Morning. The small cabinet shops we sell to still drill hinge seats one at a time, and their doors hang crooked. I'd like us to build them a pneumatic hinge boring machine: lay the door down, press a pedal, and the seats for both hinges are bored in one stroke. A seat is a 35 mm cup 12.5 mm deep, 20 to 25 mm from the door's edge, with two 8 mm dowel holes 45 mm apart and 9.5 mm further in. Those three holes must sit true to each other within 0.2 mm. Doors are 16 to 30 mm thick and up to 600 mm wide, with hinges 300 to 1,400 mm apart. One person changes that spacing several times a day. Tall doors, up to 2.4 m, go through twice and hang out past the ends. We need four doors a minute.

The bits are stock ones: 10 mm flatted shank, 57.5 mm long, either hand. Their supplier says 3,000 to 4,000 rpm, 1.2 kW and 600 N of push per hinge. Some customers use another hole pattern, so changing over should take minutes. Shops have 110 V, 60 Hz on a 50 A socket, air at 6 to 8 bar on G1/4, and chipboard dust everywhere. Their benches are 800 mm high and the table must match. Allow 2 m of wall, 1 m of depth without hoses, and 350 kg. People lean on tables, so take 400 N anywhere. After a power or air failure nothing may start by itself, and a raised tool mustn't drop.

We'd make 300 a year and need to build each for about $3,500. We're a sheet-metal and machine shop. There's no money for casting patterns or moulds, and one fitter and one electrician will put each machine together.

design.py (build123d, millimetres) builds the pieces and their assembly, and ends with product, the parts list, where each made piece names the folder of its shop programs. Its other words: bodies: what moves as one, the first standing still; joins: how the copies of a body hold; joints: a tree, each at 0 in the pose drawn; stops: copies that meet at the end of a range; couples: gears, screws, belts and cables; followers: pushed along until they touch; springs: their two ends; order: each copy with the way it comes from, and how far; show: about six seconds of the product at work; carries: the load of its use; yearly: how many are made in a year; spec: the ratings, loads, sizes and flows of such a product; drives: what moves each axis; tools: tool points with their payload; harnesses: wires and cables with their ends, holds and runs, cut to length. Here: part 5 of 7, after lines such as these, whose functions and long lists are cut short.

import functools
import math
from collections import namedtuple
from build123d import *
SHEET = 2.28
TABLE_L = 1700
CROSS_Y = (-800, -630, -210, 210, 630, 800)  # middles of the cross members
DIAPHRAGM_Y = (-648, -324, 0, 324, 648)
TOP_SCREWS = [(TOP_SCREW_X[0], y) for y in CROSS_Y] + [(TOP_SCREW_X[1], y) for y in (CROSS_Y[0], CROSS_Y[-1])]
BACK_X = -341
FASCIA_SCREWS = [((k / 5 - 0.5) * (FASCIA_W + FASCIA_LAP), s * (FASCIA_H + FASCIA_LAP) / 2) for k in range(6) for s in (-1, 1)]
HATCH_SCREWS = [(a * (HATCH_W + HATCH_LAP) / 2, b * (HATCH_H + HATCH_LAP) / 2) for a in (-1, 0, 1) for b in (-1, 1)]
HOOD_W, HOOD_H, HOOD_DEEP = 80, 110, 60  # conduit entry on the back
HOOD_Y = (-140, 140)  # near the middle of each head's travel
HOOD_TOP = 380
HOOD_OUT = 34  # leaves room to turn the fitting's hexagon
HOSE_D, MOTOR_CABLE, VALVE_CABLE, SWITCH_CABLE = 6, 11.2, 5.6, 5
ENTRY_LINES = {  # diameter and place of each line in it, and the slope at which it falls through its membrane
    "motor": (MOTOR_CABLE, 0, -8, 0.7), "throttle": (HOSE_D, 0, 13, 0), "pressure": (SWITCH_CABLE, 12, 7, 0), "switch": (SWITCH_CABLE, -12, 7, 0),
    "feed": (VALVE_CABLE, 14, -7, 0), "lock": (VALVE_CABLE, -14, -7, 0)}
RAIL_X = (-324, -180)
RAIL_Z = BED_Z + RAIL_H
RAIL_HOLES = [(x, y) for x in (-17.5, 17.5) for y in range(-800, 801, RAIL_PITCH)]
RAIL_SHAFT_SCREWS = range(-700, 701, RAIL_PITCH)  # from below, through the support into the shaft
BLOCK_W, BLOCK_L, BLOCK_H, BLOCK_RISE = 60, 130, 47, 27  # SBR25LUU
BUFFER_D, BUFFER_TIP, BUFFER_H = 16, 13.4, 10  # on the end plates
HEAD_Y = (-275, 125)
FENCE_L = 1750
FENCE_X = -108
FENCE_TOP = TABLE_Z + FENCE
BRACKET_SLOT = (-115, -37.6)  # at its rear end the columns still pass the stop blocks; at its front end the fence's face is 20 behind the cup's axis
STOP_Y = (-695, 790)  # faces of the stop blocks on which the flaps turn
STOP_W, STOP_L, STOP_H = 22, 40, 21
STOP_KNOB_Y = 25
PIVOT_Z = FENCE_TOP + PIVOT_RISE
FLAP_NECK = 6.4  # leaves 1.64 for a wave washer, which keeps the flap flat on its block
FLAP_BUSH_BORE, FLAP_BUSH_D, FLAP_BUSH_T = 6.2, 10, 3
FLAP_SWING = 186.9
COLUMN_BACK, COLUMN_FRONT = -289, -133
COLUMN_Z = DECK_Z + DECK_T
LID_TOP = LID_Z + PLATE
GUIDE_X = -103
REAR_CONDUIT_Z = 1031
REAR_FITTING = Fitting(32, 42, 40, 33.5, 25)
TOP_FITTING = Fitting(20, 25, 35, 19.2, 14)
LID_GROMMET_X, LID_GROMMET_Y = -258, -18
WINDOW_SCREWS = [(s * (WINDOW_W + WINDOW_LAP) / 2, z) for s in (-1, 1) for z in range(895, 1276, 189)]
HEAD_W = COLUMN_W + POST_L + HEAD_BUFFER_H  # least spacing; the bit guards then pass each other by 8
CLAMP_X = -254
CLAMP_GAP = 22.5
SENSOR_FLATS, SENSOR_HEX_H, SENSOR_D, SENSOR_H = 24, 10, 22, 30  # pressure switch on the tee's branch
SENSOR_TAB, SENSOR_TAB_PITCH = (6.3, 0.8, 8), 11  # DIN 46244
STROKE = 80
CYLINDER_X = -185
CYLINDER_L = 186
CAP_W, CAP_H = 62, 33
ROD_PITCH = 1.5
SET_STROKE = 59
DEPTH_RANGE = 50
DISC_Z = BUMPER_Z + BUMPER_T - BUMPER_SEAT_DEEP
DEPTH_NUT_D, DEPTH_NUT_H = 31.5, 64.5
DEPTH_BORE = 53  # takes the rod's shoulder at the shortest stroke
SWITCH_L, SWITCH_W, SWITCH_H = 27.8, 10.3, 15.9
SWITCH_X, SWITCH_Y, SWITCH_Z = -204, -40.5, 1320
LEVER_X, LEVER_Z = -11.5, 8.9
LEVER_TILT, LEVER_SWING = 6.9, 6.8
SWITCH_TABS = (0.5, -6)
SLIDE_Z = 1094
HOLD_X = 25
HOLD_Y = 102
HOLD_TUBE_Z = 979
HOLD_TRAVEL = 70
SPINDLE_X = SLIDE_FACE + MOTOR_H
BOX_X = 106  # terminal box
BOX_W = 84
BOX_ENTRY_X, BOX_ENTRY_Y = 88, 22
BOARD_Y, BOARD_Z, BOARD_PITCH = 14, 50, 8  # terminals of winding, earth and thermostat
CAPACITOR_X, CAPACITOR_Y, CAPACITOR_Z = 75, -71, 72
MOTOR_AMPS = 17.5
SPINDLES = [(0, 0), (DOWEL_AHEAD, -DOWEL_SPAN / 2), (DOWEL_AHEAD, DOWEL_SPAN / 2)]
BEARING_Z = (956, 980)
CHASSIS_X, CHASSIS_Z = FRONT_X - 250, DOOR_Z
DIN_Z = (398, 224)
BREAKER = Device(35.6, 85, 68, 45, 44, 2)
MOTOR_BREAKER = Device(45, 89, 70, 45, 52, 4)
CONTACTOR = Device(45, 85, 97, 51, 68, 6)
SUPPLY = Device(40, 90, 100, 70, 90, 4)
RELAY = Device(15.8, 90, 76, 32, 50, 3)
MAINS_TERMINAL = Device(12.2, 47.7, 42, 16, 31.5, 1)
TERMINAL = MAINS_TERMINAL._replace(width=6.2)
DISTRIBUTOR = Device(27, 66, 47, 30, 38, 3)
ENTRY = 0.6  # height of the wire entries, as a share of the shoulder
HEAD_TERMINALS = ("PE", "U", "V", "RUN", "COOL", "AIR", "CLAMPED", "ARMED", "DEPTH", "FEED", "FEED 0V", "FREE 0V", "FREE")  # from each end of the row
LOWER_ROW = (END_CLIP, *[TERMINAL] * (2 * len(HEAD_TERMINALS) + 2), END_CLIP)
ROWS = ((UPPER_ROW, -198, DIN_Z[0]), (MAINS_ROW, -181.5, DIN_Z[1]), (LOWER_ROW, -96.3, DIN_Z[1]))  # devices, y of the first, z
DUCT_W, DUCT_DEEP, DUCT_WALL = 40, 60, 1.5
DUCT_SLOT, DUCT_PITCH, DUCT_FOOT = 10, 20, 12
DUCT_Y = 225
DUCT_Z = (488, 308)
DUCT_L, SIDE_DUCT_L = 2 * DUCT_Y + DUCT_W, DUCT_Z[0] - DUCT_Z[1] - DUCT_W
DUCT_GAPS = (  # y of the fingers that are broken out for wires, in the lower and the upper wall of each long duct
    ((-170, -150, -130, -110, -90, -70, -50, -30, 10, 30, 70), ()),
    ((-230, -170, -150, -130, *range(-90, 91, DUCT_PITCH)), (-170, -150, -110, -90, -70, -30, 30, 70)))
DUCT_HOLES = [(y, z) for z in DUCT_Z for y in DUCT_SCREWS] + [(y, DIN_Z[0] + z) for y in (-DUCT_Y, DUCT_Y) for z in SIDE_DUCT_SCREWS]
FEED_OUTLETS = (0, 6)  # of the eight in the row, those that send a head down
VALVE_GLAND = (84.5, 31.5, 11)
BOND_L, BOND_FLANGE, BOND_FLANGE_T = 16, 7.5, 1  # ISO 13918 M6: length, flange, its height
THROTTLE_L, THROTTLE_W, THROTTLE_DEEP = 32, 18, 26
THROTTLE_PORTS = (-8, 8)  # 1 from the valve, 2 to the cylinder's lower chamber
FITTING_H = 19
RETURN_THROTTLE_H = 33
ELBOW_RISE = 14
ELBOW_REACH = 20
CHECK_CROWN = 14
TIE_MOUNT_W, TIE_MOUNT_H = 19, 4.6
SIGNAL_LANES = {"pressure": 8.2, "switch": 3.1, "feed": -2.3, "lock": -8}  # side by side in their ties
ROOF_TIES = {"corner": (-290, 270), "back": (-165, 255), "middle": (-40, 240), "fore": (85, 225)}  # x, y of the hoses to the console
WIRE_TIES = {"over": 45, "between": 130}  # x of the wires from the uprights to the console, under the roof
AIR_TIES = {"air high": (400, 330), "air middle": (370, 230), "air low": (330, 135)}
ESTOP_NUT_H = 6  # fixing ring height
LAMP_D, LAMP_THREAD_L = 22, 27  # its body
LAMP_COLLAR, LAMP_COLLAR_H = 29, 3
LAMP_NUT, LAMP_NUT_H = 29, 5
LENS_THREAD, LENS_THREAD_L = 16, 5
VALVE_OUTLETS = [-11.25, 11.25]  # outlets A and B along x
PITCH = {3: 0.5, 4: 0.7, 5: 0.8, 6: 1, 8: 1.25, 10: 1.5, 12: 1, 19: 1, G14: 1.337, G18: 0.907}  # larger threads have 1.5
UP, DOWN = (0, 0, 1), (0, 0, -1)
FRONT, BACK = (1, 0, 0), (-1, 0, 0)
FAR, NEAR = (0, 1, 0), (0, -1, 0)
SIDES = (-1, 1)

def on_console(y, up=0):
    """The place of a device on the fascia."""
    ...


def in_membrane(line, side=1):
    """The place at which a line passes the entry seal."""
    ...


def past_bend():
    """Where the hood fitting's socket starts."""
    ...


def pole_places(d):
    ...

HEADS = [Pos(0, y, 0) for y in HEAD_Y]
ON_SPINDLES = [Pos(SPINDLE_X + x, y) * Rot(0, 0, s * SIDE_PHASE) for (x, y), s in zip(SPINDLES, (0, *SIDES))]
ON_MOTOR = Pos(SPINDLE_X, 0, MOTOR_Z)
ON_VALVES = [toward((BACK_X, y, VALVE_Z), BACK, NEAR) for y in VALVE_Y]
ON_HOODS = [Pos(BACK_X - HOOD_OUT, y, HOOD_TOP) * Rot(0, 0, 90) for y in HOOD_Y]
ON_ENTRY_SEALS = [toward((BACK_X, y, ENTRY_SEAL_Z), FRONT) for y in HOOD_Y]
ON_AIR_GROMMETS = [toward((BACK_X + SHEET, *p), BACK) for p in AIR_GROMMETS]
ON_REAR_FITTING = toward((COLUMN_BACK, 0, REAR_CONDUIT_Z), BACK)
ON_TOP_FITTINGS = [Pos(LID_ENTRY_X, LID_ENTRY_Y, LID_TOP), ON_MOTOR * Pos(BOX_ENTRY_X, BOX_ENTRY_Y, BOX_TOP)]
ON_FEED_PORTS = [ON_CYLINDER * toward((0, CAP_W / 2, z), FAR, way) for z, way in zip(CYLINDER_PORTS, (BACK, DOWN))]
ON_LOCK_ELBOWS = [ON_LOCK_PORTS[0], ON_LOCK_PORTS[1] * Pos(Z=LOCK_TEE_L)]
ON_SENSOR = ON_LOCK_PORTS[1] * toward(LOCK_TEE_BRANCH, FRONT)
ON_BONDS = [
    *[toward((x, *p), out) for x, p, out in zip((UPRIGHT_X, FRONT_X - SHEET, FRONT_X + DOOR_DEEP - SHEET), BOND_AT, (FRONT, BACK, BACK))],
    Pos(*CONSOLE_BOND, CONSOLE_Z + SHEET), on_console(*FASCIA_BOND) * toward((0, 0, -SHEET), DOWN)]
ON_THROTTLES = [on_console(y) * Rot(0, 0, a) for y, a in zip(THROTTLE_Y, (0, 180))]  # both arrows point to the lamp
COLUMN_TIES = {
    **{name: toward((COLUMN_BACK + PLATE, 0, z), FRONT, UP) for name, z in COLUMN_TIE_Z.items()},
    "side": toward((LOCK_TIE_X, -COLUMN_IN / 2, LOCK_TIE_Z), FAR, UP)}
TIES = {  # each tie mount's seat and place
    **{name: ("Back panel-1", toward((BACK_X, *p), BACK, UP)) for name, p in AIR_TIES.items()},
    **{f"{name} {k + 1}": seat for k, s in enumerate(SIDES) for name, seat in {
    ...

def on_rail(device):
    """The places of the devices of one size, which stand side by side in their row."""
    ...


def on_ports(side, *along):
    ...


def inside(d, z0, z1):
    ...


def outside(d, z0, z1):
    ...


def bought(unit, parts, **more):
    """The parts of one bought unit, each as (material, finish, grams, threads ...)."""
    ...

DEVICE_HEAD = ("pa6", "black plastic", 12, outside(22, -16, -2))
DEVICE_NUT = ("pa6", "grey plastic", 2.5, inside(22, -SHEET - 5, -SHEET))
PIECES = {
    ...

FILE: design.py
    **bought("signal lamp 22 mm, LED, 24 V AC/DC, green, screw terminals", {
        "Lamp": ("pa6", "black plastic", 13.7, outside(LAMP_D, -LAMP_THREAD_L, 0), inside(LENS_THREAD, LAMP_COLLAR_H - LENS_THREAD_L, LAMP_COLLAR_H)),
        "Lamp nut": ("pa6", "black plastic", 2, inside(LAMP_D, -SHEET - LAMP_NUT_H, -SHEET)),
        "Lamp lens": ("pc", "green plastic", 3.6, outside(LENS_THREAD, LAMP_COLLAR_H - LENS_THREAD_L, LAMP_COLLAR_H))}),
    **bought("selector switch for a 22 hole, 2 positions, maintained, snap-on contact blocks 1 NO and 1 NC", {
        "Selector head": DEVICE_HEAD, "Selector nut": DEVICE_NUT, "Selector handle": ("pa6", "black plastic", 7), "Selector contacts": ("pa6", "grey plastic", 30)}),
    **bought("flush push button for a 22 hole, momentary, snap-on contact block 1 NO", {
        "Start button": DEVICE_HEAD, "Start button nut": DEVICE_NUT, "Start button cap": ("pa6", "green plastic", 2), "Start button contacts": ("pa6", "grey plastic", 20)}),
    **bought("emergency stop button 22 mm, 40 mm head, twist release, 2 NC", {
        "Emergency stop body": ("pa6", "black plastic", 14, outside(22, -13, -0.5)), "Emergency stop head": ("pa6", "red plastic", 14),
        "Emergency stop nut": ("pa6", "grey plastic", 4, inside(22, -SHEET - ESTOP_NUT_H, -SHEET)), "Emergency stop contacts": ("pa6", "grey plastic", 28)}),
    **bought("foot switch, momentary, 10 A 250 V, 132 x 170, guard", {"Foot switch": ("abs", "black plastic", 483), "Pedal": ("abs", "grey plastic", 56)}),
}

# Copies in each head, and in the rest of the machine, where there is more than one
IN_HEAD = {
    "Pointer screw": 2, "Rod lug": 2, "Lid tab": 4, "Lid screw": 4, "Rail block": 2, "Rail bush": 4, "Rail bush screw": 4, "Block screw": 8, "Guide rod": 2, "Rod shim": 2, "Rod screw": 4,
    "Lock cylinder screw": 4, "Lock elbow": 2, "Feed cylinder screw": 4, "Switch bracket screw": 2, "Switch bracket nut": 4, "Switch screw": 2, "Top fitting": 2,
    "Ball bush": 4, "Bush spacer": 2, "Bush circlip": 4, "Fork screw": 4, "Arm washer": 4, "Arm screw": 4, "Spring tube": 2, "Tube screw": 2, "Plunger guide": 2,
    "Plunger spring": 2, "Plunger": 2, "Pad": 2, "Guard screw": 2, "Motor stud": 4, "Motor washer": 4, "Motor nut": 4, "Coupling screw": 2, "Adapter screw": 4, "Collar screw": 4,
    "Cover screw": 4, "Cover dowel": 2, "Bearing circlip": 5, "Bearing outer ring": 6, "Bearing inner ring": 6, "Bearing spacer": 3, "Spindle seal": 3, "Dowel spindle": 2,
    "Key": 4, "Side gear": 2, "Gear circlip": 2, "Dowel bit": 2, "Chuck screw": 6, "Preload washer": 3, "Column cover screw": len(WINDOW_SCREWS), "Column tie mount": len(COLUMN_TIES)}
TERMINAL_COUNTS = {"Distribution block": 2, "Mains earth terminal": 2, "Mains terminal": 2, "Earth terminal": 2, "Terminal": LOWER_ROW.count(TERMINAL) - 2}
IN_BASE = {
    **dict.fromkeys(("End panel", "Cheek", "Bow strip", "Conduit hood", "Hinge pin", "Hinge ring", "Hinge barrel", "Rail beam", "Apron", "Rail support", "Rail shaft", "Fence nut",
                     "Fence screw", "DIN rail", "Motor breaker", "Contactor", "Air unit screw", "Air unit nut", "Hood fitting", "Hood fitting nut", "Throttle",
                     "Throttle knob", "Throttle nut", "Return throttle", "Air bowl", "Entry seal", "Duct cover", "Side duct", "Side duct cover", "Upright", "Relay",
                     "Hose grommet", "Air grommet", "Start button", "Start button nut", "Start button cap", "Start button contacts"), 2),
    **{name + part: count for name, count in TERMINAL_COUNTS.items() for part in ("", " clamp")},
    **dict.fromkeys(("Bond stud", "Bond washer", "Bond nut"), len(ON_BONDS)),
    **dict.fromkeys(("Foot plate", "Plate stud", "Plate washer", "Plate nut", "Valve body", "Valve ends", "Valve coil", "Selector head", "Selector nut",
                     "Selector handle", "Selector contacts", "Isolator screw"), 4),
    "Cross member": len(CROSS_Y), "Diaphragm": len(DIAPHRAGM_Y), "Table screw": len(TOP_SCREWS), "Rail screw": 2 * len(RAIL_HOLES), "DIN rail screw": 6,
    "Rail shaft screw": 2 * len(RAIL_SHAFT_SCREWS), "Duct screw": len(DUCT_HOLES), "Rear cover screw": len(HATCH_SCREWS), "Fascia screw": len(FASCIA_SCREWS),
    "End clip": 2 * len(ROWS), "End clip screw": 2 * len(ROWS), "Valve screw": 8, "Valve fitting": 6, "Supply tee": 3, "Silencer": 8}
PAIR = (1, 2)
LONG_DUCTS = ("Upper duct", "Lower duct")


def every(*names):
    return [f"{name}-{k + 1}" for name in names for k in range(IN_BASE.get(name, 1))]


def of(head, *names):
    """The copies in one head, or in one fence stop."""
    return [f"{name}-{(head - 1) * IN_HEAD.get(name, 1) + k + 1}" for name in names for k in range(IN_HEAD.get(name, 1))]


def some(name, *numbers):
    return [f"{name}-{k}" for k in numbers]


def tie_mounts(*starts):
    return [f"Tie mount-{k + 1}" for k, name in enumerate(TIES) if name.startswith(starts)]


def point(place, *local):
    return [round(v, 3) for v in (place * Pos(*local)).position]


def way(place, local=UP):
    return [round(v, 6) for v in (place * Pos(*local)).position - place.position]


# Bodies and joints


def head_bodies(n):
    keys, screws, fittings = (of(n, name) for name in ("Key", "Chuck screw", "Top fitting"))
    on_spindle = [of(n, "Bearing inner ring", "Bearing spacer")[k::3] + keys[k::3] + screws[2 * k:2 * k + 2] for k in range(3)]
    buffer = every("Buffer post", "Head buffer") if n == 1 else []
    return {
        f"column {n}": of(
            n, "Carriage plate", "Column shell", "Column face", "Cylinder shelf", "Rod lug", "Lid tab", "Column lid", "Lid screw", "Rail block", "Rail bush", "Rail bush screw",
            "Block screw", "Guide rod", "Rod shim", "Rod screw", "Lock cylinder", "Lock cylinder screw", "Lock elbow", "Feed cylinder", "Feed cylinder screw",
            "Check valve", "Feed elbow", "Switch bracket", "Switch bracket screw", "Switch bracket nut", "Microswitch", "Switch screw", "Lid grommet", "Rear fitting",
            "Rear fitting nut", "Top fitting nut", "Column tie mount", "Column cover", "Column cover screw", "Lock tee", "Pressure switch",
            "Pointer", "Pointer screw") + fittings[:1] + buffer,
        f"lock foot {n}": of(n, "Lock rod", "Lock stem", "Lock disc", "Lock lining", "Lock disc screw"),
        f"switch lever {n}": of(n, "Switch lever"),
        f"head {n}": of(
            n, "Slide", "Ball bush", "Bush spacer", "Bush circlip", "Drive fork", "Fork screw", "Feed rod", "Rod spool", "Spool nut", "Left arm", "Right arm",
            "Arm washer", "Arm screw", "Spring tube", "Tube screw", "Plunger guide", "Plunger spring", "Motor", "Motor cowl", "Terminal lid", "Capacitor",
            "Capacitor strap", "Motor stud", "Motor washer", "Motor nut", "Motor adapter", "Adapter screw", "Head collar", "Collar clamp screw",
            "Collar screw", "Gear cover", "Cover seal", "Cover screw", "Cover dowel", "Gear case", "Grease nipple", "Bearing circlip",
            "Bearing outer ring", "Spindle seal", "Index pin", "Preload washer", "Thrust housing washer") + fittings[1:],
        f"depth stop {n}": of(n, "Depth nut", "Stop disc", "Stop bumper"),
        f"jam nut {n}": of(n, "Jam nut"),
        f"cup spindle {n}": of(
            n, "Cup spindle", "Motor rotor", "Coupling", "Coupling screw", "Drive socket", "Socket washer", "Socket screw", "Centre gear", "Cup bit",
            "Motor key", "Thrust shaft washer", "Thrust balls") + on_spindle[0],
        **{f"dowel spindle {n}{side}": [of(n, name)[k] for name in ("Dowel spindle", "Side gear", "Gear circlip", "Dowel bit")] + on_spindle[k + 1]
           for k, side in enumerate("ab")},
        f"hold-down {n}": of(n, "Plunger", "Pad", "Bit guard", "Guard screw"),
    }


def joint(name, kind, on, moves, where, axis, span=None, **more):
    return {"name": name, "type": kind, "on": on, "moves": moves, "at": list(where), "axis": list(axis), **({"range": list(span)} if span else {}), **more}


def stop(name, value, *between):
    return {"joint": name, "at": value, "between": list(between)}


TRAVERSE_END = TABLE_L / 2 - BUFFER_H - BLOCK_L / 2
# Each head runs from its own end buffers to the other head at the far end
TRAVERSE = ((-TRAVERSE_END - HEAD_Y[0], TRAVERSE_END - HEAD_W - HEAD_Y[0]), (HEAD_W - TRAVERSE_END - HEAD_Y[1], TRAVERSE_END - HEAD_Y[1]))
OTHER_PARKED = ({"traverse 2": TRAVERSE[1][1]}, {"traverse 1": TRAVERSE[0][0]})
FENCE_TRAVEL = [x - FENCE_X for x in BRACKET_SLOT]
DEPTH_TURNS = [(STROKE - SET_STROKE - lower) * 360 / ROD_PITCH for lower in (DEPTH_RANGE, 0)]
CONSOLE_OUT = way(on_console(0))
CONSOLE_IN = way(on_console(0), DOWN)


def both(name, value):
    return {f"{name} {n}": value for n in PAIR}


def head_joints(n):
    y, column, head, (lowest, deepest) = HEAD_Y[n - 1], f"column {n}", f"head {n}", DEPTH_TURNS
    return [
        joint(f"traverse {n}", "slide", "frame", column, (RAIL_X[1], y, RAIL_Z), FAR, TRAVERSE[n - 1], after=OTHER_PARKED[n - 1]),
        joint(f"lock {n}", "slide", column, f"lock foot {n}", (CLAMP_X, y, COLUMN_Z), DOWN, (0, CLAMP_GAP)),
        joint(f"feed {n}", "slide", column, head, (GUIDE_X, y, SLIDE_Z), DOWN, (0, STROKE), after={f"jam nut {n}": deepest, f"depth {n}": deepest}),
        # The nuts' range is that of the boring depth; both can be run further, and off the rod
        joint(f"jam nut {n}", "screw", head, f"jam nut {n}", (CYLINDER_X, y, DISC_Z + DEPTH_NUT_H), UP, DEPTH_TURNS, pitch=ROD_PITCH, after={f"depth {n}": lowest}),
        joint(f"depth {n}", "screw", head, f"depth stop {n}", (CYLINDER_X, y, DISC_Z + DEPTH_BORE), UP, DEPTH_TURNS, pitch=ROD_PITCH, after={f"jam nut {n}": deepest}),
        joint(f"switch {n}", "hinge", column, f"switch lever {n}", (SWITCH_X + LEVER_X, y + SWITCH_Y, SWITCH_Z + LEVER_Z), FAR, (0, LEVER_SWING)),
        joint(f"spindle {n}", "hinge", head, f"cup spindle {n}", (SPINDLE_X, y, BEARING_Z[1]), DOWN),
        *[joint(f"dowel {n}{side}", "hinge", head, f"dowel spindle {n}{side}", (SPINDLE_X + u, y + v, BEARING_Z[1]), DOWN) for side, (u, v) in zip("ab", SPINDLES[1:])],
        joint(f"hold-down {n}", "slide", head, f"hold-down {n}", (HOLD_X, y - HOLD_Y, HOLD_TUBE_Z), UP, (0, HOLD_TRAVEL)),
    ]


def stop_joints(n):
    y, gap, end = STOP_Y[n - 1], STOP_Y[1] - STOP_Y[0] - STOP_L - FLAP_NECK - FLAP_BUSH_T - 6, FENCE_L / 2
    return [
        joint(f"stop {n}", "slide", "fence", f"stop {n}", (FENCE_X, y, FENCE_TOP), FAR, ((-end - y, gap), (-gap, end - STOP_L - y))[n - 1],
              after={f"stop knob {n}": 180}, holds_by=[f"Stop block-{n}", "Fence-1"], comes_out=True),
        # Half a turn frees the stop; the knob can also be screwed right out
        joint(f"stop knob {n}", "screw", f"stop {n}", f"stop knob {n}", (FENCE_X, y + STOP_KNOB_Y, FENCE_TOP), UP, (0, 360), pitch=PITCH[6]),
        joint(f"flap {n}", "hinge", f"stop {n}", f"flap {n}", (FENCE_X, y - FLAP_NECK / 2, PIVOT_Z), NEAR, (0, FLAP_SWING), holds_by=of(n, "Flap spring", "Stop flap")),
    ]


# Joins

THREAD_LOCKED = {  # screws that turn or shake are set with medium thread locker
    "Slide": ("Motor stud", "Fork screw"), "Motor": ("Adapter screw",), "Coupling": ("Coupling screw",), "Head collar": ("Collar screw",),
    "Gear case": ("Cover screw",), "Cup spindle": ("Socket screw",), "Lock rod": ("Lock disc screw",), "Stop block": ("Flap screw",)}


def joins(kind, first, *others):
    return [[first, other, kind] for other in others]


def base_joins():
    return [
        *[j for k in PAIR for j in (
            *joins("weld", f"End panel-{k}", *some("Foot plate", k, k + 2), f"Bow strip-{k}", *every("Floor panel", "Roof panel", "Back panel", "Rail beam", "Front beam")),
            *joins("weld", f"Upright-{k}", *every("Floor panel", "Roof panel"), *some("Plate stud", 2 * k - 1, 2 * k)),
            *joins("weld", f"Cheek-{k}", f"Foot plate-{k + 2}", f"Bow strip-{k}", *every("Floor panel", "Front panel", "Console", "Front beam")),
            *joins("weld", f"Apron-{k}", *every("Rail beam", "Front beam", "Bed plate"), *some("End plate nut", 2 * k - 1, 2 * k), *some("Bracket nut", 2 * k - 1, 2 * k)),
            *joins("weld", f"Rail beam-{k}", *every("Diaphragm", "Bed plate")),
            *joins("glue", f"Rail end plate-{k}", *some("End buffer", 2 * k - 1, 2 * k)))],
        *joins("weld", "Floor panel-1", *every("Foot plate", "Back panel", "Front panel")),
        *joins("weld", "Back panel-1", *every("Conduit hood", "Roof panel"), "Rail beam-1"),
        *joins("weld", "Front panel-1", *every("Console", "Hinge pin")),
        *joins("weld", "Door-1", *every("Hinge barrel")),
        *joins("weld", "Rail beam-2", *every("Cross member")),
        *joins("weld", "Front beam-1", *every("Cross member", "Console"), *some("Table nut", 7, 8)),
        *[[member, f"Table nut-{k + 1}", "weld"] for k, member in enumerate(every("Cross member"))],
        *[[*pair, "snap"] for pair in zip(every("Selector contacts", "Start button contacts"), every("Selector head", "Start button"))],
        *[[*pair, "snap"] for pair in zip(every("Duct cover", "Side duct cover"), every(*LONG_DUCTS, "Side duct"))],
        *joins("glue", "Rule-1", "Fence-1"),
        *joins("glue", "Head rule-1", "Table top-1"),
        *joins("glue", "Door gasket-1", "Front panel-1"),
        *joins("glue", "Rear gasket-1", "Back panel-1"),
        *joins("glue", "Fascia gasket-1", "Console-1"),
        *[[f"Tie mount-{k + 1}", seat, "glue"] for k, (seat, _) in enumerate(TIES.values())],
        *[[*pair, "weld"] for pair in zip(every("Bond stud"), ("Upright-1", "Front panel-1", "Door-1", "Console-1", "Fascia-1"))],  # stud welds
        *[[*pair, "weld"] for pair in zip(every("Hood fitting nut"), every("Conduit hood"))],
        *[[*pair, "clamp"] for pair in zip(every("End clip"), some("DIN rail", 1, 1, 2, 2, 2, 2))],
    ]


def head_joins(n):
    spindles = of(n, "Cup spindle", "Dowel spindle")
    return [
        *joins("weld", f"Column shell-{n}", *of(n, "Carriage plate", "Column face", "Cylinder shelf", "Lid tab")),
        *joins("weld", f"Column face-{n}", *of(n, "Carriage plate", "Cylinder shelf", "Rod lug")),
        *(joins("weld", "Buffer post-1", *of(n, "Carriage plate", "Column shell")) if n == 1 else []),
        *joins("glue", *of(n, "Column shell", "Column tie mount")),
        *joins("glue", *of(n, "Lock lining", "Lock disc")),
        *joins("glue", *of(n, "Stop bumper", "Stop disc")),
        *joins("glue", *of(n, "Depth nut", "Stop disc")),  # retaining compound
        *[j for seat, screws in THREAD_LOCKED.items() for j in joins("glue", *of(n, seat, *screws))],
        *joins("press", *of(n, "Cover seal", "Gear cover")),
        *joins("clamp", *of(n, "Head collar", "Motor adapter")),
        *[[part, f"Gear case-{n}", "press"] for part in of(n, "Spindle seal", "Cover dowel")],
        *joins("press", *of(n, "Index pin", "Head collar")),
        *[[clip, f"Gear case-{n}", "snap"] for clip in of(n, "Bearing circlip")],
        *[[tube, part, "glue"] for tube, part in zip(2 * of(n, "Spring tube"), of(n, "Plunger guide", "Tube screw"))],  # thread locker
        *[[shaft, ring, "press"] for shaft, ring in zip(2 * spindles, of(n, "Bearing inner ring"))],
    ]


# Order of assembly

MAINS_TERMINALS = every("Mains earth terminal", "Mains terminal")
TERMINALS = ["Earth terminal-1", *every("Terminal"), "Earth terminal-2"]
CLAMPS = {copy: copy.replace("-", " clamp-") for copy in MAINS_TERMINALS + TERMINALS + every("Distribution block")}
RAIL_DEVICES = ["End clip-1", *every("Main breaker", "Distribution block", "Motor breaker", "Control breaker", "Contactor", "Power supply", "Relay"), "End clip-2",
                "End clip-3", *MAINS_TERMINALS, "End clip-4", "End clip-5", *TERMINALS, "End clip-6"]


def put(copies, *moves):
    """One step; its moves are (way, length), from the piece's place outward."""
    if len(moves) > 1:
        return {"put": copies, "path": [[length * w for w in heading] for heading, length in moves]}
    return {"put": copies, **({"from": list(moves[0][0]), "travel": moves[0][1]} if moves else {})}


def group(name, steps, *moves, **more):
    return [{"group": name, "steps": steps}, {**put([f"@{name}"], *moves), **more}]


def weldment_order():
    ends = list(zip(PAIR, (NEAR, FAR)))
    return [
        put(["Floor panel-1"]),
        put(every("Foot plate"), (DOWN, 20)),
        *[step for k, studs in zip(PAIR, (["Bond stud-1"], [])) for step in group(f"upright {k}", [
            put([f"Upright-{k}"]), put(some("Plate stud", 2 * k - 1, 2 * k) + studs, (FRONT, 20))], (UP, 20))],
        put(["Back panel-1"], (BACK, 80)),
        *[step for k in PAIR for step in group(f"hood {k}", [put([f"Conduit hood-{k}"]), put([f"Hood fitting nut-{k}"], (FRONT, 50))], (BACK, 80))],
        *group("front", [put(["Front panel-1"]), put(["Bond stud-2"], (BACK, 20))], (FRONT, 200)),
        put(every("Hinge pin", "Hinge ring"), (FRONT, 200)),
        put(every("Cheek"), (FRONT, 200)),
        *group("console", [put(["Console-1"]), put(["Bond stud-4"], (UP, 20), (BACK, 60))], (FRONT, 200)),
        *[put([f"{name}-{k}"], (side, 180)) for name in ("Bow strip", "End panel") for k, side in ends],
        put(["Roof panel-1"], (UP, 20)),
        *group("table frame", [
            put(["Rail beam-1"]),
            put(every("Diaphragm"), (FRONT, 80)),
            put(["Rail beam-2"], (FRONT, 80)),
            put(every("Cross member"), (FRONT, 40)),
            put(some("Table nut", *range(1, 7)), (DOWN, 20), (NEAR, 40), (DOWN, 80)),
            *group("front beam", [put(["Front beam-1"]), put(some("Table nut", 7, 8), (BACK, 60))], (FRONT, 80)),
            *[step for k, side in ends for step in group(f"apron {k}", [
                put([f"Apron-{k}"]), put(some("End plate nut", 2 * k - 1, 2 * k) + some("Bracket nut", 2 * k - 1, 2 * k), ((0, -side[1], 0), 20))], (side, 30))],
            put(["Bed plate-1"], (UP, 20))], (UP, 40)),
    ]


def air_order():
    return [
        put(every("Valve body", "Valve ends", "Valve coil"), (BACK, 90)),
        put(every("Valve screw"), (BACK, 90)),
        put(every("Valve fitting", "Return throttle"), (UP, 15), (BACK, 90)),
        put(every("Silencer"), (DOWN, 15), (BACK, 90)),
        put(every("Supply tee", "Supply elbow"), (DOWN, 15), (BACK, 90)),
        put(every("Air service unit", "Air bowl", "Air knob", "Air gauge"), (BACK, 80)),
        put(every("Air unit screw"), (BACK, 100)),
        put(every("Air unit nut"), (FRONT, 100), (NEAR, 400), (FRONT, 700)),
        put(every("Air cock", "Air cock handle"), (FAR, 20), (BACK, 80)),
        put(["Reset valve-1"], (NEAR, 20), (BACK, 80)),
        put(["Air outlet fitting-1"], (NEAR, 20), (BACK, 80)),
        put(every("Air grommet") + tie_mounts(*AIR_TIES, "cord"), (BACK, 100)),
        put(every("Hose grommet"), (DOWN, 20), (BACK, 100)),
    ]


def controls_order():
    return [
        put(tie_mounts("riser high"), (FRONT, 100), (DOWN, 150), (FRONT, 700)),
        put(tie_mounts("riser low", "riser middle", "loom"), (FRONT, 800)),
        put(tie_mounts(*ROOF_TIES), (DOWN, 300), (FRONT, 750)),
        *[put(tie_mounts(*[f"{name} {run}" for name in ("upright", *WIRE_TIES)]), ((1, 0, -1), 20), (side, 100), (DOWN, 250), (FRONT, 460))
          for run, side in (("power", FAR), ("control", NEAR))],
        put(tie_mounts("tails", "floor"), (UP, 300), (FRONT, 600)),
        put(every("Mains gland", "Mains plug"), (BACK, 100)),
        put(["Mains gland nut-1"], (FRONT, 300), (UP, 200), (FRONT, 500)),
        put(every("Hood fitting"), (UP, 20), (BACK, 100)),
        put(every("Entry seal"), (FRONT, 800)),
        put(["Pedal gland-1"], (FRONT, 200)),
        put(["Pedal gland nut-1"], (BACK, 20), (UP, 150), (FRONT, 240)),
        *[put([f"{name}-4"], (UP, 35), (FRONT, 200)) for name in ("Bond washer", "Bond nut")],
        *[put([f"{name}-{k}"], (out, 150), (FAR, 100), (FRONT, 400)) for k, out in zip(PAIR, (FRONT, BACK)) for name in ("Bond washer", "Bond nut")],
        *group("mounting plate", [
            put(["Mounting plate-1"]),
            put(["Earth stud-1"], (BACK, 45)),
            *[put([f"{name}-{k}"], (FRONT, 25)) for k in PAIR for name in ("Earth washer", "Earth nut")],
            put(every("DIN rail"), (FRONT, 20)),
            put(every("DIN rail screw"), (FRONT, 20)),
            *[put([copy, CLAMPS[copy]] if copy in CLAMPS else [copy], (FAR, 600)) for copy in RAIL_DEVICES],  # their sprung claws also snap on from the front
            put(every("End clip screw"), (FRONT, 130)),
            put(every(*LONG_DUCTS), (FRONT, 130)),
            put(every("Side duct"), (FRONT, 130)),
            put(every("Duct screw"), (FRONT, 130))], (FRONT, 480)),
        *[put(every(name), (FRONT, 480)) for name in ("Plate washer", "Plate nut", "Duct cover", "Side duct cover")],
    ]

def fascia_order():
    """The fascia is fitted out and wired on the bench. Held 100 before the console, it takes the isolator's wires, its plug, its earth strap and four hoses."""
    return [
        put(["Fascia gasket-1"], (CONSOLE_OUT, 160)),
        *group("fascia", [
            put(["Fascia-1"]),
            *[put([f"Bond {name}-5"], (CONSOLE_IN, 30)) for name in ("stud", "washer", "nut")],
            put(every("Lamp", "Lamp lens"), (CONSOLE_OUT, 80)),
            put(every("Selector head", "Selector handle", "Start button", "Start button cap", "Emergency stop body", "Emergency stop head"), (CONSOLE_OUT, 80)),
            put(every("Lamp nut", "Selector nut", "Start button nut", "Emergency stop nut"), (CONSOLE_IN, 80)),
            put(tie_mounts("fascia"), (CONSOLE_IN, 80)),
            put(every("Selector contacts", "Start button contacts", "Emergency stop contacts", "Throttle", "Throttle knob", "Isolator body"), (CONSOLE_IN, 80)),
            put(every("Throttle nut", "Isolator plate"), (CONSOLE_OUT, 80)),
            put(every("Isolator screw"), (CONSOLE_OUT, 80)),
            put(["Isolator knob-1"], (CONSOLE_OUT, 80))], (CONSOLE_OUT, 160)),
        put(every("Fascia screw"), (CONSOLE_OUT, 160)),
    ]


def gearbox_order(n):
    clips, outer, inner, keys = (of(n, name) for name in ("Bearing circlip", "Bearing outer ring", "Bearing inner ring", "Key"))
    return [
        put(of(n, "Gear case")),
        put(clips[:2], (DOWN, 25)),
        put(clips[2:], (UP, 40)),
        put(of(n, "Preload washer"), (UP, 40)),
        put(outer[:3] + inner[:3], (DOWN, 25)),
        put(of(n, "Bearing spacer"), (UP, 55)),
        put(outer[3:] + inner[3:], (UP, 40)),
        put(of(n, "Spindle seal"), (DOWN, 15)),
        put(of(n, "Cup spindle", "Dowel spindle"), (DOWN, 80)),
        *[put(keys[k::3], (way(p, FRONT), 3), (UP, 40)) for k, p in enumerate(ON_SPINDLES)],
        *[put(of(n, name), (UP, 50)) for name in ("Centre gear", "Side gear", "Gear circlip", "Drive socket", "Socket washer", "Socket screw", "Cover dowel")],
        put(of(n, "Thrust shaft washer", "Thrust balls", "Thrust housing washer"), (UP, 50)),
        *group(f"gear cover {n}", [
            put(of(n, "Gear cover")), put(of(n, "Cover seal"), (UP, 20)), put(of(n, "Head collar"), (UP, 20)), put(of(n, "Collar screw"), (DOWN, 25))], (UP, 30)),
        put(of(n, "Cover screw"), (UP, 80)),
        put(of(n, "Grease nipple"), (FAR, 15)),
        put(of(n, "Index pin"), (UP, 20)),
    ]


def column_order(n):
    bushes, clips, rod_screws, block_screws, jack_nuts = (of(n, name) for name in ("Ball bush", "Bush circlip", "Rod screw", "Block screw", "Switch bracket nut"))
    return [
        put(of(n, "Carriage plate")),
        put(of(n, "Column shell"), (UP, 20)),
        put(of(n, "Cylinder shelf"), (FRONT, 100)),
        put(of(n, "Column face"), (FRONT, 20)),
        put(of(n, "Rod lug"), (FRONT, 20)),
        put(of(n, "Lid tab"), (UP, 20)),
        *[put([copy], (FAR, 25)) for copy in every("Buffer post", "Head buffer") if n == 1],
        put(of(n, "Rail block", "Rail bush"), (DOWN, 20)),
        *[put(of(n, "Rail bush screw")[k:k + 2], (side, 90)) for k, side in ((0, BACK), (2, FRONT))],  # they come fitted in the blocks
        put(block_screws[:4], (UP, 25), (BACK, 80)),
        put(block_screws[4:], (UP, 70), (BACK, 20), (FAR, 150)),
        *group(f"lock cylinder {n}", [
            put(of(n, "Lock cylinder", "Lock rod")),
            *[put(of(n, name), (side, 15)) for name, side in (("Lock tee", NEAR), ("Pressure switch", UP), ("Lock elbow", NEAR))]], (UP, 60), (FRONT, 40), (FAR, 280)),
        put(of(n, "Lock cylinder screw"), (DOWN, 70)),
        put(of(n, "Lock stem"), (DOWN, 60)),
        *group(f"lock disc {n}", [put(of(n, "Lock disc")), put(of(n, "Lock lining"), (DOWN, 10))], (DOWN, 30)),
        put(of(n, "Lock disc screw"), (DOWN, 70)),
        put(of(n, "Column tie mount")[:2], (FRONT, 10), (UP, 250)),
        put(of(n, "Column tie mount")[2:], (FAR, 170)),
        put(of(n, "Rear fitting"), (BACK, 90)),
        put(of(n, "Rear fitting nut"), (FRONT, 220)),
        *group(f"feed cylinder {n}", [
            put(of(n, "Feed cylinder", "Feed rod")), put(of(n, "Check valve"), (FAR, 15)), put(of(n, "Spool nut"), (DOWN, 40)), put(of(n, "Rod spool"), (DOWN, 40))], (UP, 230)),
        put(of(n, "Feed cylinder screw"), (DOWN, 100), (FRONT, 150)),
        *group(f"slide {n}", [
            put(of(n, "Slide")),
            put(clips[:2], (DOWN, 15)),
            *[put(parts, (UP, 170)) for parts in (bushes[:2], of(n, "Bush spacer"), bushes[2:], clips[2:])],
            put(of(n, "Drive fork"), (DOWN, 15)),
            put(of(n, "Fork screw"), (DOWN, 35)),
            put(of(n, "Motor stud"), (FRONT, 25)),
            put(of(n, "Guide rod"), (DOWN, 190))], (FRONT, 130)),
        put(rod_screws[:2], (DOWN, 35), (FRONT, 70)),
        put(of(n, "Rod shim"), (FRONT, 80)),
        put(rod_screws[2:], (UP, 35), (FRONT, 70)),
        *group(f"lid {n}", [
            put(of(n, "Column lid")),
            put(of(n, "Top fitting")[:1] + of(n, "Lid grommet"), (UP, 20)),
            put(of(n, "Top fitting nut"), (DOWN, 15)),
            *group(f"switch bracket {n}", [
                put(of(n, "Switch bracket")), put(of(n, "Switch bracket screw"), (UP, 50)), *[put(nuts, (DOWN, 20)) for nuts in (jack_nuts[:2], jack_nuts[2:])]], (UP, 50)),
            put(of(n, "Microswitch", "Switch lever"), (NEAR, 50)),
            put(of(n, "Switch screw"), (NEAR, 50))], (UP, 220)),
        put(of(n, "Lid screw"), (UP, 220)),
        put(of(n, "Feed elbow"), (FAR, 60)),
        *group(f"depth stop {n}", [put(of(n, "Stop disc")), put(of(n, "Depth nut"), (UP, 15)), put(of(n, "Stop bumper"), (DOWN, 10))], (UP, 110)),
        put(of(n, "Jam nut"), (UP, 40)),
    ]


def head_order(n):
    chuck_screws = of(n, "Chuck screw")
    return [
        *[put(of(n, name), (FRONT, 600)) for name in ("Pointer", "Pointer screw")],
        *group(f"motor {n}", [
            put(of(n, "Motor", "Motor rotor", "Motor cowl", "Terminal lid", "Capacitor", "Capacitor strap")),
            put(of(n, "Top fitting")[1:], (UP, 15), (FRONT, 50)),
            put(of(n, "Motor key"), (FRONT, 120)),
            put(of(n, "Coupling"), (DOWN, 50)),
            put(of(n, "Coupling screw"), (BACK, 120)),
            put(of(n, "Motor adapter"), (DOWN, 70)),
            put(of(n, "Adapter screw"), (DOWN, 80))], (FRONT, 450)),
        *[put(of(n, name)[k:k + 2], (FRONT, off), (side, 50), (FRONT, 520)) for name, off in (("Motor washer", 16), ("Motor nut", 14)) for k, side in ((0, NEAR), (2, FAR))],
        *group(f"gearbox {n}", gearbox_order(n), (DOWN, 50), (FRONT, 500)),
        put(of(n, "Collar clamp screw"), (FRONT, 460)),
        put(of(n, "Dowel bit"), (DOWN, 30), (FRONT, 460)),
        put(of(n, "Cup bit"), (DOWN, 45), (FRONT, 460)),
        *[put(chuck_screws[2 * k:2 * k + 2], (way(p, FRONT), 460)) for k, p in enumerate(ON_SPINDLES)],
        *[step for k, (arm, side) in enumerate((("Left arm", NEAR), ("Right arm", FAR))) for step in (
            *group(f"{arm.lower()} {n}", [
                put([of(n, "Spring tube")[k]]),
                *[put([of(n, name)[k]], (DOWN, 130)) for name in ("Plunger spring", "Plunger", "Plunger guide", "Pad")],
                put(of(n, arm), (UP, 20)),
                put([of(n, "Tube screw")[k]], (UP, 80))], (side, 30), (FRONT, 580)),
            *[put(of(n, name)[2 * k:2 * k + 2], (side, 25), (UP, 380)) for name in ("Arm washer", "Arm screw")])],
        *[put(of(n, name), (FRONT, 460)) for name in ("Bit guard", "Guard screw")],
    ]


def fence_order():
    ends = list(zip(PAIR, (NEAR, FAR)))
    return [
        *[step for (k, side), bracket in zip(ends, every("Left fence bracket", "Right fence bracket")) for step in (
            *group(f"end plate {k}", [put([f"Rail end plate-{k}"]), put(some("End buffer", 2 * k - 1, 2 * k), ((0, -side[1], 0), 20))], (side, 20)),
            put([bracket], (side, 20)),
            put(some("End plate washer", 2 * k - 1, 2 * k) + some("Bracket washer", 2 * k - 1, 2 * k), (side, 50)),
            put(some("End plate bolt", 2 * k - 1, 2 * k) + some("Bracket screw", 2 * k - 1, 2 * k), (side, 50)))],
        *group("fence", [put(["Fence-1"]), put(["Rule-1"], (UP, 10)), *[put([f"Fence nut-{k}"], (side, 25)) for k, side in ends]], (FRONT, 580)),
        put(every("Fence screw"), (DOWN, 820)),
        *[step for k, side in ends for step in group(f"stop {k}", [
            put(of(k, "Stop block")),
            *[put(of(k, name), (NEAR, 25)) for name in ("Stop flap", "Flap spring", "Flap bush", "Flap screw")],
            *[put(of(k, name), (UP, 40)) for name in ("Stop washer", "Stop knob")],
            put(of(k, "Stop nut"), (DOWN, 45))], (side, 240))],
    ]


# Cables and hoses

REAR_SWEEP = (  # its length, and the points that it is led through
    (1075, [-440, 10, 520], [-525, 115, 640], [-560, 95, 785], [-515, -40, 900], [-420, -205, 980]),
    (1110, [-420, 300, 520], [-500, 450, 620], [-550, 480, 760], [-510, 350, 880], [-415, 190, 975]))
THROTTLE_WAY = {  # each tie of the hoses to the console, and the free length that follows it
    "riser low": 131, "riser middle": 131, "riser high": 83, "corner": 127, "back": 127, "middle": 127}
HOSE_LOOPS = ((380, (200, -160, 610)), (345, (200, 195, 600)))  # length and lowest point; what goes to the fascia can follow it 100 out of the console
TAIL_BOW = (16, 16, -68)  # behind each device of the fascia
HOSE_TAILS = {"feed valve": (125, 140), "lock valve off": (150, 135), "lock valve on": (135, 150)}  # free lengths from the two hoods
COIL_TAILS = {"feed": (260, 153), "lock": (145, 260)}
CABINET_WAY = {  # free lengths from the hood to the entry seal, the tie on the back, the tie on the floor and the terminals
    "motor": (120, 135, 306, 270), "pressure": (113, 172, 311, 275), "switch": (113, 162, 311, 275), "feed": (75, 162, 311, 275), "lock": (75, 156, 311, 275)}
DUCT_LEVELS = (22, 46)  # power and control wires lie apart in the ducts
DUCT_STEP = 40  # from breakout to breakout
DUCT_LEAD = 25  # from a breakout to the slot that its wires leave by, at least
DUCT_CORNERS = (7, 3)  # what the bend saves in a square corner, in power and control wires
END_LENGTH = {"screw": 0, "ferrule": 3, "ring M6": 12}  # outside the terminal
TUNNEL_CLAMPS = every("Main breaker", "Distribution block")  # they take the stripped wire
RAIL_PIECES = (
    (every("Motor breaker"), MOTOR_BREAKER), (every("Main breaker", "Control breaker"), BREAKER), (every("Distribution block"), DISTRIBUTOR), (every("Contactor"), CONTACTOR),
    (every("Power supply"), SUPPLY), (every("Relay"), RELAY), (MAINS_TERMINALS, MAINS_TERMINAL), (TERMINALS, TERMINAL))
TOP_ARCH = ((-240, 1385), (-164, 1430), (-72, 1403), (36, 1320))  # x, z of the motor conduits
TOP_LEAN = ((0.05, 0.12, 0), (0, 0.2, 0))  # in their two fittings
CORD_WAY = ((-100, 845), (290, 870), (375, 790), (290, 715), (-290, 715), (-375, 630))  # x, y of the two leads on the floor
PEDAL_WAY = ((315, 40), (320, 150), (400, 250), (510, 320), (500, 440), (330, 470), (264, 420), (264, -420), (293, -455), (322, -420))


def end(copy, by, place, out=UP, **more):
    return {"on": copy, "by": by, "at": point(place), "out": way(place, out), **more}


def hold(copy, place, z, lean=(0, 0, 0)):
    """A gland, or a fitting in which the conduit leans by its play."""
    return {"by": copy, "at": point(place, 0, 0, z), "along": [a + b for a, b in zip(way(place), lean)]}


def tie(copy, place, bundle, beside=0):
    return {"tie": copy, "at": point(Pos(Y=beside) * place, 0, 0, TIE_MOUNT_H + bundle / 2), "along": way(place, FRONT)}


def cabinet_tie(name, bundle, beside=0):
    return tie(*tie_mounts(name), TIES[name][1], bundle, beside)


def hose(start, finish, d=6):
    return {"kind": {4: "PU hose 4x2.5", 6: "PU hose 6x4", 8: "PU hose 8x5"}[d], "d": d, "from": start, "to": finish}


def elbow_end(copy, place, rise=ELBOW_RISE, reach=ELBOW_REACH):
    return end(copy, "fitting", place * Pos(reach, 0, rise), FRONT if reach > 0 else BACK)


def pins_end(copy, by, place, out, *pins):
    middle = sum(map(Vector, pins), Vector()) / len(pins)
    return end(copy, by, place * Pos(middle), out, pins={str(k + 1): point(place, *pin) for k, pin in enumerate(pins)})


def terminal_end(copy, device, *slots):
    """Ferrules in the lower side of neighbouring rail terminals, to which cables from outside come."""
    return pins_end(CLAMPS[copy], "ferrule", Pos(), DOWN, *[point(on_rail(device)[k], 0, -device.height / 2, ENTRY * device.shoulder) for k in slots])


def head_slots(n, *names):
    """Where one head's terminals stand in the lower row."""
    return [k if n == 1 else len(TERMINALS) - 1 - k for k in map(HEAD_TERMINALS.index, names)]


def head_terminals(n, *names):
    slots = head_slots(n, *names)
    return terminal_end(TERMINALS[slots[0]], TERMINAL, *slots)


def entry_hold(n, line):
    return hold(f"Entry seal-{n}", ON_ENTRY_SEALS[n - 1] * in_membrane(line, SIDES[n - 1]), 0)


def cabinet_holds(n, *lines):
    """What holds each of a head's cables in the cabinet: its membrane, a tie on the back and one on the floor."""
    holds = {f"{line} entry": entry_hold(n, line) for line in lines}
    for line in lines:
        lane, beside = ("signal", SIDES[n - 1] * SIGNAL_LANES[line]) if line in SIGNAL_LANES else (line, 0)
        holds.update({f"{line} {name}": cabinet_tie(f"{name} {lane} {n}", ENTRY_LINES[line][0] + 0.2, beside) for name in ("loom", "tails")})
    return holds


def cabinet_run(line):
    return ["hood", *[item for length, name in zip(CABINET_WAY[line], ("entry", "loom", "tails", "terminals")) for item in (length, f"{line} {name}")]]


def valve_end(k):
    """A hose at one of the valves' outlets."""
    outlets = on_ports(1, *VALVE_OUTLETS)
    if k in FEED_OUTLETS:
        return end(f"Return throttle-{FEED_OUTLETS.index(k) + 1}", "fitting", outlets[k] * Pos(Z=RETURN_THROTTLE_H))
    return end(f"Valve fitting-{k + 1 - sum(feed < k for feed in FEED_OUTLETS)}", "fitting", outlets[k] * Pos(Z=FITTING_H))


def head_harnesses(n):
    head, y, s, hood_y = HEADS[n - 1], HEAD_Y[n - 1], SIDES[n - 1], HOOD_Y[n - 1]
    feed_down, feed_up, lock_off, lock_on = ((0, 1, 2, 3), (6, 7, 4, 5))[n - 1]
    cables, coils = ("motor", "pressure", "switch"), {"feed": feed_down // 2, "lock": lock_off // 2}
    slack, (low_x, low_y, low_z) = HOSE_LOOPS[n - 1]
    climb = [item for name, length in THROTTLE_WAY.items() for item in (f"{name} {n}", length)] + [f"fore {n}", slack]
    port_1, port_2 = (end(f"Throttle-{n}", "fitting", ON_THROTTLES[n - 1] * Pos(x, 0, -THROTTLE_DEEP), DOWN) for x in THROTTLE_PORTS)
    loops = [[low_x, low_y - s * x, low_z] for x in THROTTLE_PORTS]
    lower, upper = (head * p for p in ON_FEED_PORTS)
    motor, tabs = head * ON_MOTOR, head * Pos(SWITCH_X - SWITCH_L / 2 - 1, SWITCH_Y, SWITCH_Z + sum(SWITCH_TABS) / 2)
    hose_x, hose_z = BACK_X - HOOD_OUT, HOOD_TOP - HOOD_H
    covers_off = of(2, "Arm screw")[-1]  # laid while the back and the columns are open
    return [{
        "name": f"Head loom {n}",
        "after": covers_off,
        "ends": {
            "motor terminals": head_terminals(n, "U", "V", "PE", "RUN", "COOL"), "switch terminals": head_terminals(n, "ARMED", "DEPTH"),
            "pressure terminals": head_terminals(n, "AIR", "CLAMPED"),
            "pressure": end(f"Pressure switch-{n}", "spade 6.3", head * ON_SENSOR * Pos(Z=SENSOR_H + 1), row=list(FRONT), pitch=SENSOR_TAB_PITCH),
            "jacket": {"by": "strip", "body": f"column {n}", "at": [LID_GROMMET_X, y + LID_GROMMET_Y, LID_TOP + 3], "along": list(UP)},
            "feed valve": valve_end(feed_down), "lock valve off": valve_end(lock_off), "lock valve on": valve_end(lock_on), "throttle": port_2,
            "motor": end(f"Motor-{n}", "ferrule", motor * Pos(BOX_ENTRY_X, BOARD_Y, BOARD_Z), row=list(NEAR), pitch=BOARD_PITCH),
            "switch": end(f"Microswitch-{n}", "spade 4.8", tabs, BACK, row=list(DOWN), pitch=SWITCH_TABS[0] - SWITCH_TABS[1]),
            "feed down": elbow_end(f"Feed elbow-{n}", upper), "feed up": elbow_end(f"Check valve-{n}", lower),
            **{name: elbow_end(copy, head * p) for name, copy, p in zip(("lock off", "lock on"), of(n, "Lock elbow"), ON_LOCK_ELBOWS)}},
        "holds": {
            **cabinet_holds(n, *cables), "throttle entry": entry_hold(n, "throttle"), **{name: cabinet_tie(name, 6.2, -3.1 * s) for name in climb[::2]},
            **{f"column {name}": tie(copy, head * p, 6.2 if name == "side" else 17) for copy, (name, p) in zip(of(n, "Column tie mount"), COLUMN_TIES.items())},
            "hoses": {"at": [hose_x - 3, hood_y, hose_z - 8], "along": list(UP)},
            "hood": hold(f"Hood fitting-{n}", ON_HOODS[n - 1] * past_bend(), 7),
            "rear": hold(f"Rear fitting-{n}", head * ON_REAR_FITTING, 15, (0, 0.22, -0.27)),
            **{name: hold(copy, head * p, 13, lean) for name, copy, p, lean in zip(("lid", "box"), of(n, "Top fitting"), ON_TOP_FITTINGS, TOP_LEAN)}},
        "runs": [
            *map(cabinet_run, cables),
            *[[name, lengths[n - 1], "hoses"] for name, lengths in HOSE_TAILS.items()],
            ["hoses", 150, "hood"],
            ["hood", 107, "throttle entry", 182, *climb, loops[1], "throttle"],
            {"via": ["hood", *REAR_SWEEP[n - 1], "rear"], "cover": f"conduit {REAR_FITTING.bore}"},
            ["rear", 140, "lock on"],
            ["rear", 100, "pressure"],
            ["rear", 145, "column side", 92, "lock off"],
            ["rear", 133, [COLUMN_BACK + 27, y - 6, REAR_CONDUIT_Z + 40], "column low", 81, "column high", 103, "lid"],
            ["column low", 105, "feed up"],
            ["column high", 145, "feed down"],
            ["column high", 90, "jacket"],
            ["jacket", 47, "switch"],
            {"via": ["lid", (566, 542)[n - 1], *[[x, y + 70, z] for x, z in TOP_ARCH], "box"], "cover": f"conduit {TOP_FITTING.bore}"},
            ["box", 57, "motor"]],
        "wires": [[f"{net}{n}", f"jacket.{k}", f"switch.{k}", f"0.5 mm2 {colour} flex", 0.05] for k, net, colour in zip(PAIR, ("ARMED", "DEPTH"), ("brown", "white"))],
        "cables": [
            {"kind": "3x4+2x0.75 flex cable", "d": MOTOR_CABLE, "from": "motor terminals", "to": "motor",
             "cores": [[f"U{n}", "1", "1", "black", MOTOR_AMPS], [f"V{n}", "2", "2", "white", MOTOR_AMPS], ["PE", "3", "3", "green-yellow", 0],
                       [f"RUN{n}", "4", "4", "red 0.75 mm2", 0.25], [f"COOL{n}", "5", "5", "brown 0.75 mm2", 0.25]]},
            *[{"kind": "2x0.5 flex cable", "d": SWITCH_CABLE, "from": f"{name} terminals", "to": to,
               "cores": [[f"{net}{n}", str(k), str(k), colour, amps] for k, net, colour in zip(PAIR, nets, ("brown", "white"))]}
              for name, to, amps, *nets in (("pressure", "pressure", 0.25, "COOL", "CLAMPED"), ("switch", "jacket", 0.05, "ARMED", "DEPTH"))],
            hose("feed valve", "feed down"), hose("throttle", "feed up"), hose("lock valve on", "lock on"), hose("lock valve off", "lock off")],
    }, {
        "name": f"Valve cables {n}",
        "after": covers_off,
        "ends": {
            **{name: end(f"Valve coil-{k + 1}", "screw", ON_VALVES[k] * Pos(*VALVE_GLAND), FRONT) for name, k in coils.items()},
            **{f"{name} terminals": head_terminals(n, net, f"{net} 0V") for name, net in zip(coils, ("FEED", "FREE"))}},
        "holds": {"hood": {"at": [hose_x + 6, hood_y, hose_z - 10], "along": list(UP)}, **cabinet_holds(n, *coils)},
        "runs": [
            *[[name, lengths[n - 1], "hood"] for name, lengths in COIL_TAILS.items()],
            *map(cabinet_run, coils)],
        "cables": [{"kind": "2x0.75 flex cable", "d": VALVE_CABLE, "from": f"{name} terminals", "to": name,
                    "cores": [[f"{net}{n}", "1", "1", "red", 0.2], ["0V", "2", "2", "blue", 0.2]]} for name, net in zip(coils, ("FEED", "FREE"))],
    }, {
        "name": f"Capacitor lead {n}",
        "ends": {"can": end(f"Capacitor-{n}", "lead", motor * Pos(CAPACITOR_X - 4, CAPACITOR_Y - 4, CAPACITOR_Z), DOWN),
                 "box": end(f"Motor-{n}", "lead", motor * Pos(BOX_X - 9, -BOX_W / 2, 45), NEAR)},
        "runs": [{"via": ["can", 125, [73, y - 75, 1104], [86, y - 67, 1086], [100, y - 58, 1102], "box"], "cover": "sleeve"}],
        "wires": [[f"{net}{n}", f"can.{k}", f"box.{k}", "0.75 mm2 black", 6] for k, net in zip(PAIR, ("U", "Z"))],
    }, {
        "name": f"Pilot hose {n}",
        "after": covers_off,
        "ends": {"branch": elbow_end(f"Feed elbow-{n}", upper, ELBOW_RISE + CHECK_CROWN),
                 "pilot": elbow_end(f"Check valve-{n}", lower * Rot(0, 0, 90), ELBOW_RISE + CHECK_CROWN)},
        "runs": [["branch", CYLINDER_L - CAP_H - 2 * ELBOW_REACH + 1, "pilot"]],
        "cables": [hose("branch", "pilot", 4)],
    }, {
        "name": f"Throttle hose {n}",
        "after": covers_off,
        "ends": {"valve": valve_end(feed_up), "throttle": port_1},
        "holds": {"grommet": hold(f"Air grommet-{n}", ON_AIR_GROMMETS[n - 1], SHEET / 2), **{name: cabinet_tie(name, 6.2, 3.1 * s) for name in climb[::2]}},
        "runs": [["valve", (137, 150)[n - 1], "grommet", 152, *climb, loops[0], "throttle"]],
        "cables": [hose("valve", "throttle")],
    }]


def device_ends(wired):
    """The sides of the rail devices, and the single terminals, that these wires reach."""
    devices = [(copy, device, place) for names, device in RAIL_PIECES for copy, place in zip(names, on_rail(device))]
    ends = {f"{copy} {side}": pins_end(CLAMPS.get(copy, copy), "screw" if copy in TUNNEL_CLAMPS else "ferrule", place, (0, s, 0),
                                        *[(x, s * d.height / 2, ENTRY * d.shoulder) for x in pole_places(d)])
            for copy, d, place in devices for side, s in zip(("low", "top"), SIDES)}
    for name, e in ends.items():
        e["pins"] = {pin: at for pin, at in e["pins"].items() if f"{name}.{pin}" in wired}
        e["at"] = [sum(values) / len(values) for values in zip(*e["pins"].values())]
    return {name: e for name, e in ends.items() if e["pins"]}


def duct_slot(y, gaps):
    """Where wires for a terminal at y leave their duct: straight out if a finger is broken out there, or by the nearest slot."""
    return y if any(abs(y - gap) < DUCT_PITCH / 2 for gap in gaps) else round(y / DUCT_PITCH) * DUCT_PITCH


def chain_wires(chains):
    return [[net, a, b, wire, amps] for net, wire, amps, *pins in chains for a, b in zip(pins, pins[1:])]


def ducted_harness(name, chains, k, ends, ties, runs, into_ducts):
    """Wires that lie at one level in the long ducts, and pass between these through the duct on one side."""
    x, side = CHASSIS_X + DUCT_LEVELS[k], SIDES[k]
    wires = chain_wires(chains)
    on_rails, holds = device_ends({pin for wire in wires for pin in wire[1:3]}), {tie: cabinet_tie(tie, bundle) for tie, bundle in ties.items()}
    place = lambda key: {**on_rails, **ends, **holds}[key]["at"]

    def dress(start, corners, finish, **duct):
        line = [Vector(*p) for p in (place(start), *corners, place(finish))]
        legs = [b - a for a, b in zip(line, line[1:])]
        saved = sum(DUCT_CORNERS[k] * (1 - a.normalized().dot(b.normalized())) for a, b in zip(legs, legs[1:]))
        length = sum(leg.length for leg in legs) - saved - (0 if finish in holds else END_LENGTH[{**on_rails, **ends}[finish]["by"]])
        runs.append({"via": [start, round(length), *corners, finish], "dressed": True, **duct})

    for duct, z, gaps, inward in zip(LONG_DUCTS, DUCT_Z, DUCT_GAPS, SIDES):
        holds[duct] = {"at": [x, side * DUCT_Y, z + inward * DUCT_STEP], "along": list(UP)}
        last, corner, breakouts = duct, [[x, side * DUCT_Y, z]], {}
        for key in (*on_rails, *into_ducts):
            if (place(key)[2] > DIN_Z[0]) == (z > DIN_Z[0]):
                breakouts.setdefault(max((DUCT_Y - side * place(key)[1] - DUCT_LEAD) // DUCT_STEP, 0), []).append(key)
        for step, keys in sorted(breakouts.items()):
            if step and (len(keys) > 1 or step < max(breakouts)):
                breakout = f"{duct} {step:.0f}"
                holds[breakout] = {"at": [x, side * (DUCT_Y - step * DUCT_STEP), z], "along": list(FAR)}
                dress(last, corner, breakout, **{"in": f"{duct}-1"})
                last, corner = breakout, []
            for key in keys:
                _, y, height = place(key)
                slot = duct_slot(y, gaps[height > z])
                turn_out = [[x, slot, z]] if abs(y) < DUCT_Y - DUCT_SLOT else []
                past_wall = [[x, slot, z + math.copysign(DUCT_W / 2 + 2, height - z)]] if turn_out and abs(slot - y) > 2 else []
                past_end = [[x, y, z]] if abs(y) > DUCT_L / 2 else []
                dress(last, corner + turn_out + past_wall + past_end, key)
    dress(LONG_DUCTS[0], [], LONG_DUCTS[1], **{"in": f"Side duct-{k + 1}"})
    return {"name": name, "after": every("Plate nut")[-1], "ends": {**on_rails, **ends}, "holds": holds, "runs": runs, "wires": wires}


def under_roof(run):
    """From an upright toward the console: the ties, and the free lengths between them."""
    return [f"upright {run}", 112, f"over {run}", 86, f"between {run}"]


def head_terminal(n, name):
    return f"{TERMINALS[head_slots(n, name)[0]]} top.1"


def bond_end(k, out):
    return end(f"Bond stud-{k}", "ring M6", Pos(*point(ON_BONDS[k - 1], 0, 0, BOND_FLANGE_T)), out, row=way(ON_BONDS[k - 1]))
